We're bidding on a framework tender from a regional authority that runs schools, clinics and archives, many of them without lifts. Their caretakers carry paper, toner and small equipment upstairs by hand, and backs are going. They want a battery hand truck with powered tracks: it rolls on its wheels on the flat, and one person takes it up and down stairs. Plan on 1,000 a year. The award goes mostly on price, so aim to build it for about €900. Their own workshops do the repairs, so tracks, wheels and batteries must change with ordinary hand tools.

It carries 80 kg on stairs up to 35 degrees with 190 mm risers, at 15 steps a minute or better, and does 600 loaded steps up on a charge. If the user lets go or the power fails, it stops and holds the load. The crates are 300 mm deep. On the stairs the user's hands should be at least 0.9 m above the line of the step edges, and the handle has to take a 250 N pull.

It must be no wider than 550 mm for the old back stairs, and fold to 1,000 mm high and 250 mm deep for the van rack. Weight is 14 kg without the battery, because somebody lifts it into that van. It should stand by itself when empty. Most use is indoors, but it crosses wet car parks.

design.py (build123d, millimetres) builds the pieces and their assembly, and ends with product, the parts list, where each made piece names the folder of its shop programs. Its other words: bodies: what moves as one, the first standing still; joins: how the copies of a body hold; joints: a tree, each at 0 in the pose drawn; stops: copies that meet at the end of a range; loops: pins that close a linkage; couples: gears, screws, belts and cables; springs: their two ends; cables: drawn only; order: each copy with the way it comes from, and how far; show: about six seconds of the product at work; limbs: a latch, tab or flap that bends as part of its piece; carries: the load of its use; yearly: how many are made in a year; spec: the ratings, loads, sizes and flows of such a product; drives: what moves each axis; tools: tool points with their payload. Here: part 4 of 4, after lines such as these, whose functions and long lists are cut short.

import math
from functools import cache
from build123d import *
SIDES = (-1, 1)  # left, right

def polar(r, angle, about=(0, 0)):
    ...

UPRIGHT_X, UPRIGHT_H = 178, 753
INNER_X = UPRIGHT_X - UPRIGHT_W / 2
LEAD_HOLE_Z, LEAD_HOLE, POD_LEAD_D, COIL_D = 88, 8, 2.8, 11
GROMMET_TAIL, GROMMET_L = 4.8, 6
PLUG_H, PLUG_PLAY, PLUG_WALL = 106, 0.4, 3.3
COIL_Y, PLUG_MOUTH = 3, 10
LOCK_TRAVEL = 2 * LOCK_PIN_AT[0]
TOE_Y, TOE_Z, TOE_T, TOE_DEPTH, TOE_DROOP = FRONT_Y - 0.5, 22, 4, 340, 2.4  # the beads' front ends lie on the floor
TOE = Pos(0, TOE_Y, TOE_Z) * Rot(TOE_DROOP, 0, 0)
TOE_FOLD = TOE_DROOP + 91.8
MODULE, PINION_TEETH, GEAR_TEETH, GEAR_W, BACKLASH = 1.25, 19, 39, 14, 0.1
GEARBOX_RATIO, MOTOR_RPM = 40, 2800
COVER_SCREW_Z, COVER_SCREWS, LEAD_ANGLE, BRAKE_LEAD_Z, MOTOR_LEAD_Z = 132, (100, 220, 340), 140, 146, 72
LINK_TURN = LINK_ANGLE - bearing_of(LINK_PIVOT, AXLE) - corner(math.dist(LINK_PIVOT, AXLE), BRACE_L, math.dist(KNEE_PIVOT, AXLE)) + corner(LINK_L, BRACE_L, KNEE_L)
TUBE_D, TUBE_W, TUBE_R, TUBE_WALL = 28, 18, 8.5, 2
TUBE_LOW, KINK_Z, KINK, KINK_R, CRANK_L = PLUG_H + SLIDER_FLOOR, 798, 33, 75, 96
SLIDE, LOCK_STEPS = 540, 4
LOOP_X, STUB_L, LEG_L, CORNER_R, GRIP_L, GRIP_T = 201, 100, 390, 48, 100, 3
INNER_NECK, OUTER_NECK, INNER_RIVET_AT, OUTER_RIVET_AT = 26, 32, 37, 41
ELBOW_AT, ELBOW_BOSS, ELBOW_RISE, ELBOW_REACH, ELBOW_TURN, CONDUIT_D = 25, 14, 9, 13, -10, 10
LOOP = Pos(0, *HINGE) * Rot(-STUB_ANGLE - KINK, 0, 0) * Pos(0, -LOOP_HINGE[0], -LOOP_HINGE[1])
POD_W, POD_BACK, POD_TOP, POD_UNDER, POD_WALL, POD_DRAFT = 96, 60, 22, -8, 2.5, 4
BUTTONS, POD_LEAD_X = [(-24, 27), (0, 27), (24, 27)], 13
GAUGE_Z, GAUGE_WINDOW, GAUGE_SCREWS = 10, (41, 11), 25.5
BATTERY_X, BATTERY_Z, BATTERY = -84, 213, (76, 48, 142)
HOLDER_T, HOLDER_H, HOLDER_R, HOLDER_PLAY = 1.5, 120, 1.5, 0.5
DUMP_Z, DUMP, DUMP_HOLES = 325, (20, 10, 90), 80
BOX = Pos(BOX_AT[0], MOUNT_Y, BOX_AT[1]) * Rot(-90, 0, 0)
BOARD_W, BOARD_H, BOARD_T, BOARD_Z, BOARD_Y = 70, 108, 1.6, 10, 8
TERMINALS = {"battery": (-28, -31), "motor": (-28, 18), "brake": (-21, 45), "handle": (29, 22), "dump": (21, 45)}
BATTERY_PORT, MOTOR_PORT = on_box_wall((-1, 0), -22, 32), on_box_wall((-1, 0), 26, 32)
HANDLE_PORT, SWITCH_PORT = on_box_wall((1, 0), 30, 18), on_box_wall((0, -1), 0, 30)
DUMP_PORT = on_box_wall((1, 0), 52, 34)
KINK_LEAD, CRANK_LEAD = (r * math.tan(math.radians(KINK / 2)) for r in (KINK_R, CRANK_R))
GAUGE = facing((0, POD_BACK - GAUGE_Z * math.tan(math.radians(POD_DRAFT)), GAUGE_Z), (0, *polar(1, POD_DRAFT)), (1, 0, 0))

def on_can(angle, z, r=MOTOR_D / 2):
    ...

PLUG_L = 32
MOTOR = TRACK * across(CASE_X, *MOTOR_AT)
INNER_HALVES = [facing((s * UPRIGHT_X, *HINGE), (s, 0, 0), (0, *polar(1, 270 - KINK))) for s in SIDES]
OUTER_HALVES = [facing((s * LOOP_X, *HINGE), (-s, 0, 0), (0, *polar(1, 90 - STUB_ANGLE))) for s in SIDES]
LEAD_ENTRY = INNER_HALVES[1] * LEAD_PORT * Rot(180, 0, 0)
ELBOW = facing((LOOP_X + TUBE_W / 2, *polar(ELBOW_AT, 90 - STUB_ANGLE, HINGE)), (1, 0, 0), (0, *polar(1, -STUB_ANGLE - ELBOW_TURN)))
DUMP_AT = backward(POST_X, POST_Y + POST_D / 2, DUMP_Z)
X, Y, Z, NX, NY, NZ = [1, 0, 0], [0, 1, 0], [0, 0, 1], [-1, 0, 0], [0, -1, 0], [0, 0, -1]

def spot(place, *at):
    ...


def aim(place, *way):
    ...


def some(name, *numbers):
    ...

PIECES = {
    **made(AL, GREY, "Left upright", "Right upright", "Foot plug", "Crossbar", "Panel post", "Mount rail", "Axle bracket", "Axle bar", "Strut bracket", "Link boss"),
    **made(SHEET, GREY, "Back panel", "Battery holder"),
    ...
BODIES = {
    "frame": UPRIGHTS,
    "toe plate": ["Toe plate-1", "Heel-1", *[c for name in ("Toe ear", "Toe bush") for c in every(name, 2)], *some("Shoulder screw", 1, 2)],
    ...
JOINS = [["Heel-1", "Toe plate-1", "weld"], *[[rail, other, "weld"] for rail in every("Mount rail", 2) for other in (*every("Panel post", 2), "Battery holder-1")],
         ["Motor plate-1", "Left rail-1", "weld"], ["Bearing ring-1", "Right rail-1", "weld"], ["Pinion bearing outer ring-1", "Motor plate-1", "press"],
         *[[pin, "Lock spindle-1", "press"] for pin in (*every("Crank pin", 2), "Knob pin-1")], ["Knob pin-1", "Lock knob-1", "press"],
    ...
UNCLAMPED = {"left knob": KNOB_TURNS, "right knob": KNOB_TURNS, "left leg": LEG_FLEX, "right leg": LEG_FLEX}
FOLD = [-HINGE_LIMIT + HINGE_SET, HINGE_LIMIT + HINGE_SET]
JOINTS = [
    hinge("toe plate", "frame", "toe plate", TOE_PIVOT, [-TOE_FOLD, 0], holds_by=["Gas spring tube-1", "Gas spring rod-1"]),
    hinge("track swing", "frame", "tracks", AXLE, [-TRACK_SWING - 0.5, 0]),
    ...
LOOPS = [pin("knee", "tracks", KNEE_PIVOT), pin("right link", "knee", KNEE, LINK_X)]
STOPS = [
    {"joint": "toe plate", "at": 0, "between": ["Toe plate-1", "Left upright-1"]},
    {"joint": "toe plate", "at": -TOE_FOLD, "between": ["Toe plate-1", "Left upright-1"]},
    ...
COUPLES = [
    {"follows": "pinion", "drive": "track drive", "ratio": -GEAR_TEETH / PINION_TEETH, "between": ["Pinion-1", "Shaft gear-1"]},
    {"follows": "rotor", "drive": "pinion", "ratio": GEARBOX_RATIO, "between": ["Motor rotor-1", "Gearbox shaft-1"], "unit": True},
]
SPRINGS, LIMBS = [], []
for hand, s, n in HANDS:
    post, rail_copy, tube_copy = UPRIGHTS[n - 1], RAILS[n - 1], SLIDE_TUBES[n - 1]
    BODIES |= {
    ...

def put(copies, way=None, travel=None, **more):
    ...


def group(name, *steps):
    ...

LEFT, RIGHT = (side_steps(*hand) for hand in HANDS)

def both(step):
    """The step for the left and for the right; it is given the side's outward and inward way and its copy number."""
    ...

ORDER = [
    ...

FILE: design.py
    group("brace", put("Knee tube-1"), *both(lambda out, inn, n: put(f"Knee plate-{n}", out, 10)), *both(lambda out, inn, n: put(f"Knee stub-{n}", out, 20)),
          *both(lambda out, inn, n: put(f"Pivot bush-{n + 2}", out, 10)), LEFT["link"], put("@left link", NX, 15), RIGHT["link"], put("@right link", X, 15),
          *both(lambda out, inn, n: put(f"Link circlip-{n}", out, 6)),
          *both(lambda out, inn, n: put([f"Gas spring tube-{n + 2}", f"Gas spring rod-{n + 2}"], out, 15)), *both(lambda out, inn, n: put(f"Shoulder screw-{n + 6}", out, 18))),
    put("@brace", path=[[0, -35, 0], [0, 0, 20], [0, -80, 0]]),
    *both(lambda out, inn, n: put([f"Pivot sleeve-{n}", f"Knee sleeve-{n}"], inn, 12)), *both(lambda out, inn, n: put(some("Pivot screw", n, n + 2), inn, 45)),
    *both(lambda out, inn, n: put(f"Shoulder screw-{n + 4}", inn, 24)),
    *both(lambda out, inn, n: put([f"Gas spring tube-{n}", f"Gas spring rod-{n}"], NY, 60)), *both(lambda out, inn, n: put(some("Shoulder screw", n, n + 2), inn, 18)),
    put("Battery-1", path=[[0, 0, HOLDER_H + 5], [0, 120, 0]]),
]


def lead(d, finish, *points):
    """A cable through points: body, place, and the point and the way in that place."""
    return {"d": d, "finish": finish, "through": [[body, spot(place, *at), aim(place, *Vector(way).normalized())] for body, place, at, way in points]}


def wire(d, finish, body, place, *points):
    return lead(d, finish, *[(body, place, at, way) for at, way in points])


def terminal(name, pole=0):
    """Where a wire goes down into a terminal of the board, as the controller box has it."""
    x, y = TERMINALS[name]
    return (x, y + BOARD_Y + pole * (1.25 if name == "brake" else 2.5), BOARD_Z + BOARD_T + 8), NZ


WORLD, SHEATH, OUT = Pos(), "black rubber", OUTER_HALVES[1]
BATTERY_TOP, CORNER_MID = BATTERY_Z + BATTERY[2], polar(CORNER_R, 45, (LOOP_X - CORNER_R, -CORNER_R))
MOTOR_GROMMET, BRAKE_GROMMET = MOTOR * on_can(LEAD_ANGLE, MOTOR_LEAD_Z), MOTOR * on_can(LEAD_ANGLE, BRAKE_LEAD_Z)
# The conduit lies close behind the right hinge, and bows out as the handle folds; its ribs are left off
CONDUIT = [("handle", ELBOW, (ELBOW_REACH, 0, ELBOW_RISE), X), ("slide", INNER_HALVES[1], (INNER_NECK + 4, TUBE_D / 2 + 7, -TUBE_W / 2 - 2), (0.6, -1, -0.2)),
           ("slide", LEAD_ENTRY, (-2, 0, 4), (1, 0.3, -0.7))]
COIL = [("slide", WORLD, (UPRIGHT_X + 0.5, COIL_Y, KINK_Z - CRANK_LEAD), NZ), ("frame", WORLD, (UPRIGHT_X, COIL_Y, PLUG_H), NZ)]
# +24 V: from the 7S2P pack (25.2 V nominal, 20 A protection) by its 2 x 1.5 mm2 lead, the main switch and the 10 A fuse on the board.
# +12 V, 10 mA: from a regulator on the board, for the gate driver. +5 V, 20 mA: from a second one, for the microcontroller, the buttons and the thermistor.
# Motor, 5 A rated and climbing with 80 kg, 7 A peak: two reversing relays and a half bridge of two MOSFETs, by the 2 x 1.5 mm2 motor lead.
# The half bridge drives and brakes at any duty, so the descent is held to the set speed. What the pack will not take of its 25 W
# goes into the dump resistor, 2 A, which a MOSFET switches in above 30 V.
# Brake, 0.33 A: a MOSFET. Thermistor in the motor: an input of the microcontroller, which starts no new climb above 110 C. Both by the 4-core brake lead.
# Up and down buttons: inputs of the microcontroller. Gauge: +24 V. Stop button: opens the +24 V of the relay coils and the brake.
# These go by the 5 x 0.14 mm2 pod lead, behind a 1 A fuse; its crimped ends are threaded first and then pushed into their plugs.
# Between the grommets that grip it in the right slide tube and upright it is a retractile coil, 11 across in the tube's 14 x 21 bore.
# The coil is 420 long when closed and works between 670 and 1210, so it is never slack; it is drawn as its envelope
CABLES = [
    lead(5, SHEATH, ("frame", WORLD, (BATTERY_X + 14, 17, BATTERY_TOP), Z), ("frame", WORLD, (BATTERY_X + 29.5, 17, BATTERY_TOP + 17), X), ("frame", WORLD, (BATTERY_X + 45, 19, BATTERY_TOP), NZ),
         ("frame", BOX * BATTERY_PORT, (-15.5, 0, PLUG_L + 15), X), ("frame", BOX * BATTERY_PORT, (0, 0, PLUG_L), NZ)),
    lead(5, SHEATH, ("frame", BOX * MOTOR_PORT, (0, 1, PLUG_L), Z), ("frame", WORLD, (-39.5, 42, 240), NZ), ("frame", WORLD, (-40, 32, 205), (-0.3, -0.3, -1)),
         ("tracks", MOTOR_GROMMET, (-6, 0, 22), (0.5, 0, -1)), ("tracks", MOTOR_GROMMET, (-1, 0, 8), (0.2, 0, -1))),
    lead(3, "red rubber", ("tracks", MOTOR_GROMMET, (-1, 0, 8), (0.2, 0, -1)), ("tracks", MOTOR_GROMMET, (0, 0, 2), NZ)),
    lead(4, SHEATH, ("frame", BOX * MOTOR_PORT, (0, -3, PLUG_L), Z), ("frame", WORLD, (-38, 34, 240), NZ), ("frame", WORLD, (-48, 24, 195), (-0.2, 0, -1)),
         ("tracks", BRAKE_GROMMET, (-55, 6, 14), X), ("tracks", BRAKE_GROMMET, (-12, 0, 15), X)),
    lead(3, "red rubber", ("tracks", BRAKE_GROMMET, (-12, 0, 15), X), ("tracks", BRAKE_GROMMET, (0, 0, 3), NZ), ("tracks", BRAKE_GROMMET, (0, 0, -2), NZ)),
    lead(POD_LEAD_D, SHEATH, ("handle", LOOP * GAUGE, (POD_LEAD_X, 0, -POD_WALL - 7), NZ), ("handle", LOOP, (POD_LEAD_X, 20, 0), NY), ("handle", LOOP, (POD_LEAD_X, 7, 0), NY),
         ("handle", LOOP, (POD_LEAD_X + 13, -6, 0), X), ("handle", LOOP, (POD_W / 2, -6, 0), X), ("handle", LOOP, (LOOP_X - CORNER_R, 0, 0), X),
         ("handle", LOOP, (CORNER_MID[0], 0, CORNER_MID[1]), (1, 0, -1)), ("handle", LOOP, (LOOP_X, 0, -CORNER_R), NZ),
         ("handle", LOOP, (LOOP_X, 0, KINK_LEAD - LEG_L), NZ), ("handle", OUT, (STUB_L - KINK_LEAD, 0, 0), NX), ("handle", OUT, (OUTER_RIVET_AT + 10, 5, 0), NX),
         ("handle", OUT, (OUTER_RIVET_AT - 1, 5, 0), NX), ("handle", ELBOW, (0, 0, -3), Z), ("handle", ELBOW, (ELBOW_REACH - 5, 0, ELBOW_RISE), X), *CONDUIT,
         ("slide", LEAD_ENTRY, (0, 0, 1), NZ), ("slide", LEAD_ENTRY, (0, 0, -GROMMET_L), NZ), ("slide", LEAD_ENTRY, (9, 1, -14.4), (1, -0.1, 0)), *COIL,
         ("frame", WORLD, (UPRIGHT_X, 15, LEAD_HOLE_Z), Y), ("frame", WORLD, (UPRIGHT_X - 9, 27, LEAD_HOLE_Z + 9), (-0.7, 0, 1)),
         ("frame", WORLD, (INNER_X + 3, 18, 135), Z), ("frame", WORLD, (INNER_X + 3, 20, 235), Z), ("frame", BOX * HANDLE_PORT, (0, 0, PLUG_L + 8), NZ), ("frame", BOX * HANDLE_PORT, (0, 0, PLUG_L), NZ)),
    lead(COIL_D, SHEATH, *COIL),
    lead(POD_LEAD_D, "white plastic", ("frame", DUMP_AT, (-6, DUMP[2] / 2 - 11, 6), Y), ("frame", DUMP_AT, (-6, DUMP[2] / 2 + 10, 28), (0, 1, 1)), ("frame", DUMP_AT, (-6, 80, 34), Y), ("frame", BOX * DUMP_PORT, (0, 0, 2), NZ),
         ("frame", BOX * DUMP_PORT, (0, 0, -8), NZ), ("frame", BOX, *terminal("dump"))),
    lead(CONDUIT_D, "#101011 plastic", *CONDUIT),
    *[wire(1.2, "white plastic", "handle", LOOP, ((x + s * 2.5, y, POD_TOP - 21), Y), ((0.7 * x + s * 2.5, POD_BACK - POD_WALL - 7.2, GAUGE_Z - 4), Y)) for x, y in BUTTONS for s in SIDES],
    wire(2.4, "red plastic", "frame", BOX, ((-41, -25, 32), X), ((-12, -27, 32), X), ((-2.5, -42, 30), NY)),
    wire(2.4, "red plastic", "frame", BOX, ((2.5, -42, 30), Y), ((-10, -21, 36), NX), terminal("battery", -1)),
    wire(2.4, "black plastic", "frame", BOX, ((-41, -20.5, 32), X), terminal("battery", 1)),
    *[wire(2.4, colour, "frame", BOX, ((-41, 26 + 2.5 * s, 30), X), terminal("motor", s)) for s, colour in zip(SIDES, ("red plastic", "black plastic"))],
    *[wire(1.3, "red plastic" if k < 0 else "white plastic", "frame", BOX, ((-41, 26 + 1.2 * k, 35), X), ((-27, 42 + 1.5 * k, 34), (0.4, 1, -0.3)), terminal("brake", k)) for k in (-3, -1, 1, 3)],
    wire(3, "grey plastic", "frame", BOX, ((41, 30, 18), NX), terminal("handle")),
]

PAYLOAD, PEAK_TORQUE = 80, 27
PAYLOAD_N = round(9.81 * PAYLOAD)
product = {
    "name": "Tracked stair-climbing hand truck",
    "yearly": 1000,
    "pieces": PIECES,
    "bodies": BODIES,
    "joins": JOINS,
    "joints": JOINTS,
    "stops": STOPS,
    "loops": LOOPS,
    "couples": COUPLES,
    "springs": SPRINGS,
    "cables": CABLES,
    "limbs": LIMBS,
    # 0.307 N m at the motor, through 82:1 at 78 %; the controller limits the current to 1.4 times the rated, which puts 14 N m on the gearbox.
    "drives": [{"joint": "track drive", "by": ["Motor-1", "Motor rotor-1"], "rated": 19.5, "peak": PEAK_TORQUE, "speed": 6 * MOTOR_RPM / GEARBOX_RATIO * PINION_TEETH / GEAR_TEETH, "brake": True}],
    "tools": [{"on": "Toe plate-1", "at": spot(TOE, 0, -TOE_DEPTH / 2, 0), "payload_kg": PAYLOAD}],
    # Parked, the truck rests on the toe plate's nose, the uprights' feet and the wheels.
    "carries": [{"on": ["Toe plate-1"], "newtons": PAYLOAD_N}],
    "order": ORDER,
    "show": [
        {"move": {"brace": -LINK_TURN}, "seconds": 1.2},
        {"move": {"track drive": 720}, "seconds": 2, "steady": True},
        {"move": {"brace": 0}, "seconds": 1},
        {"move": {"right lock bar": LOCK_TRAVEL, **UNCLAMPED}, "seconds": 0.4},
        {"move": {"handle slide": 2 * SLIDE / LOCK_STEPS}, "seconds": 0.6},
        {"move": {"handle slide": 0}, "seconds": 0.5},
        {"move": {"handle fold": FOLD[0], "toe plate": -TOE_FOLD, "right lock bar": 0}, "seconds": 1.3},
    ],
    "spec": {"grams": 15100, "volts": 24, "watts": 90,  # 14 kg, and an estimated 1.1 kg for the 120 Wh pack
             "loads": [{"on": "Toe plate-1", "newtons": PAYLOAD_N, "way": NZ, "at": spot(TOE, 0, -TOE_DEPTH / 2, 0)},
                       {"on": "Handle loop-1", "newtons": 250, "way": Y, "at": spot(LOOP, LOOP_X / 2, 0, 0)}, {"joint": "track drive", "newton_metres": PEAK_TORQUE}]},
}
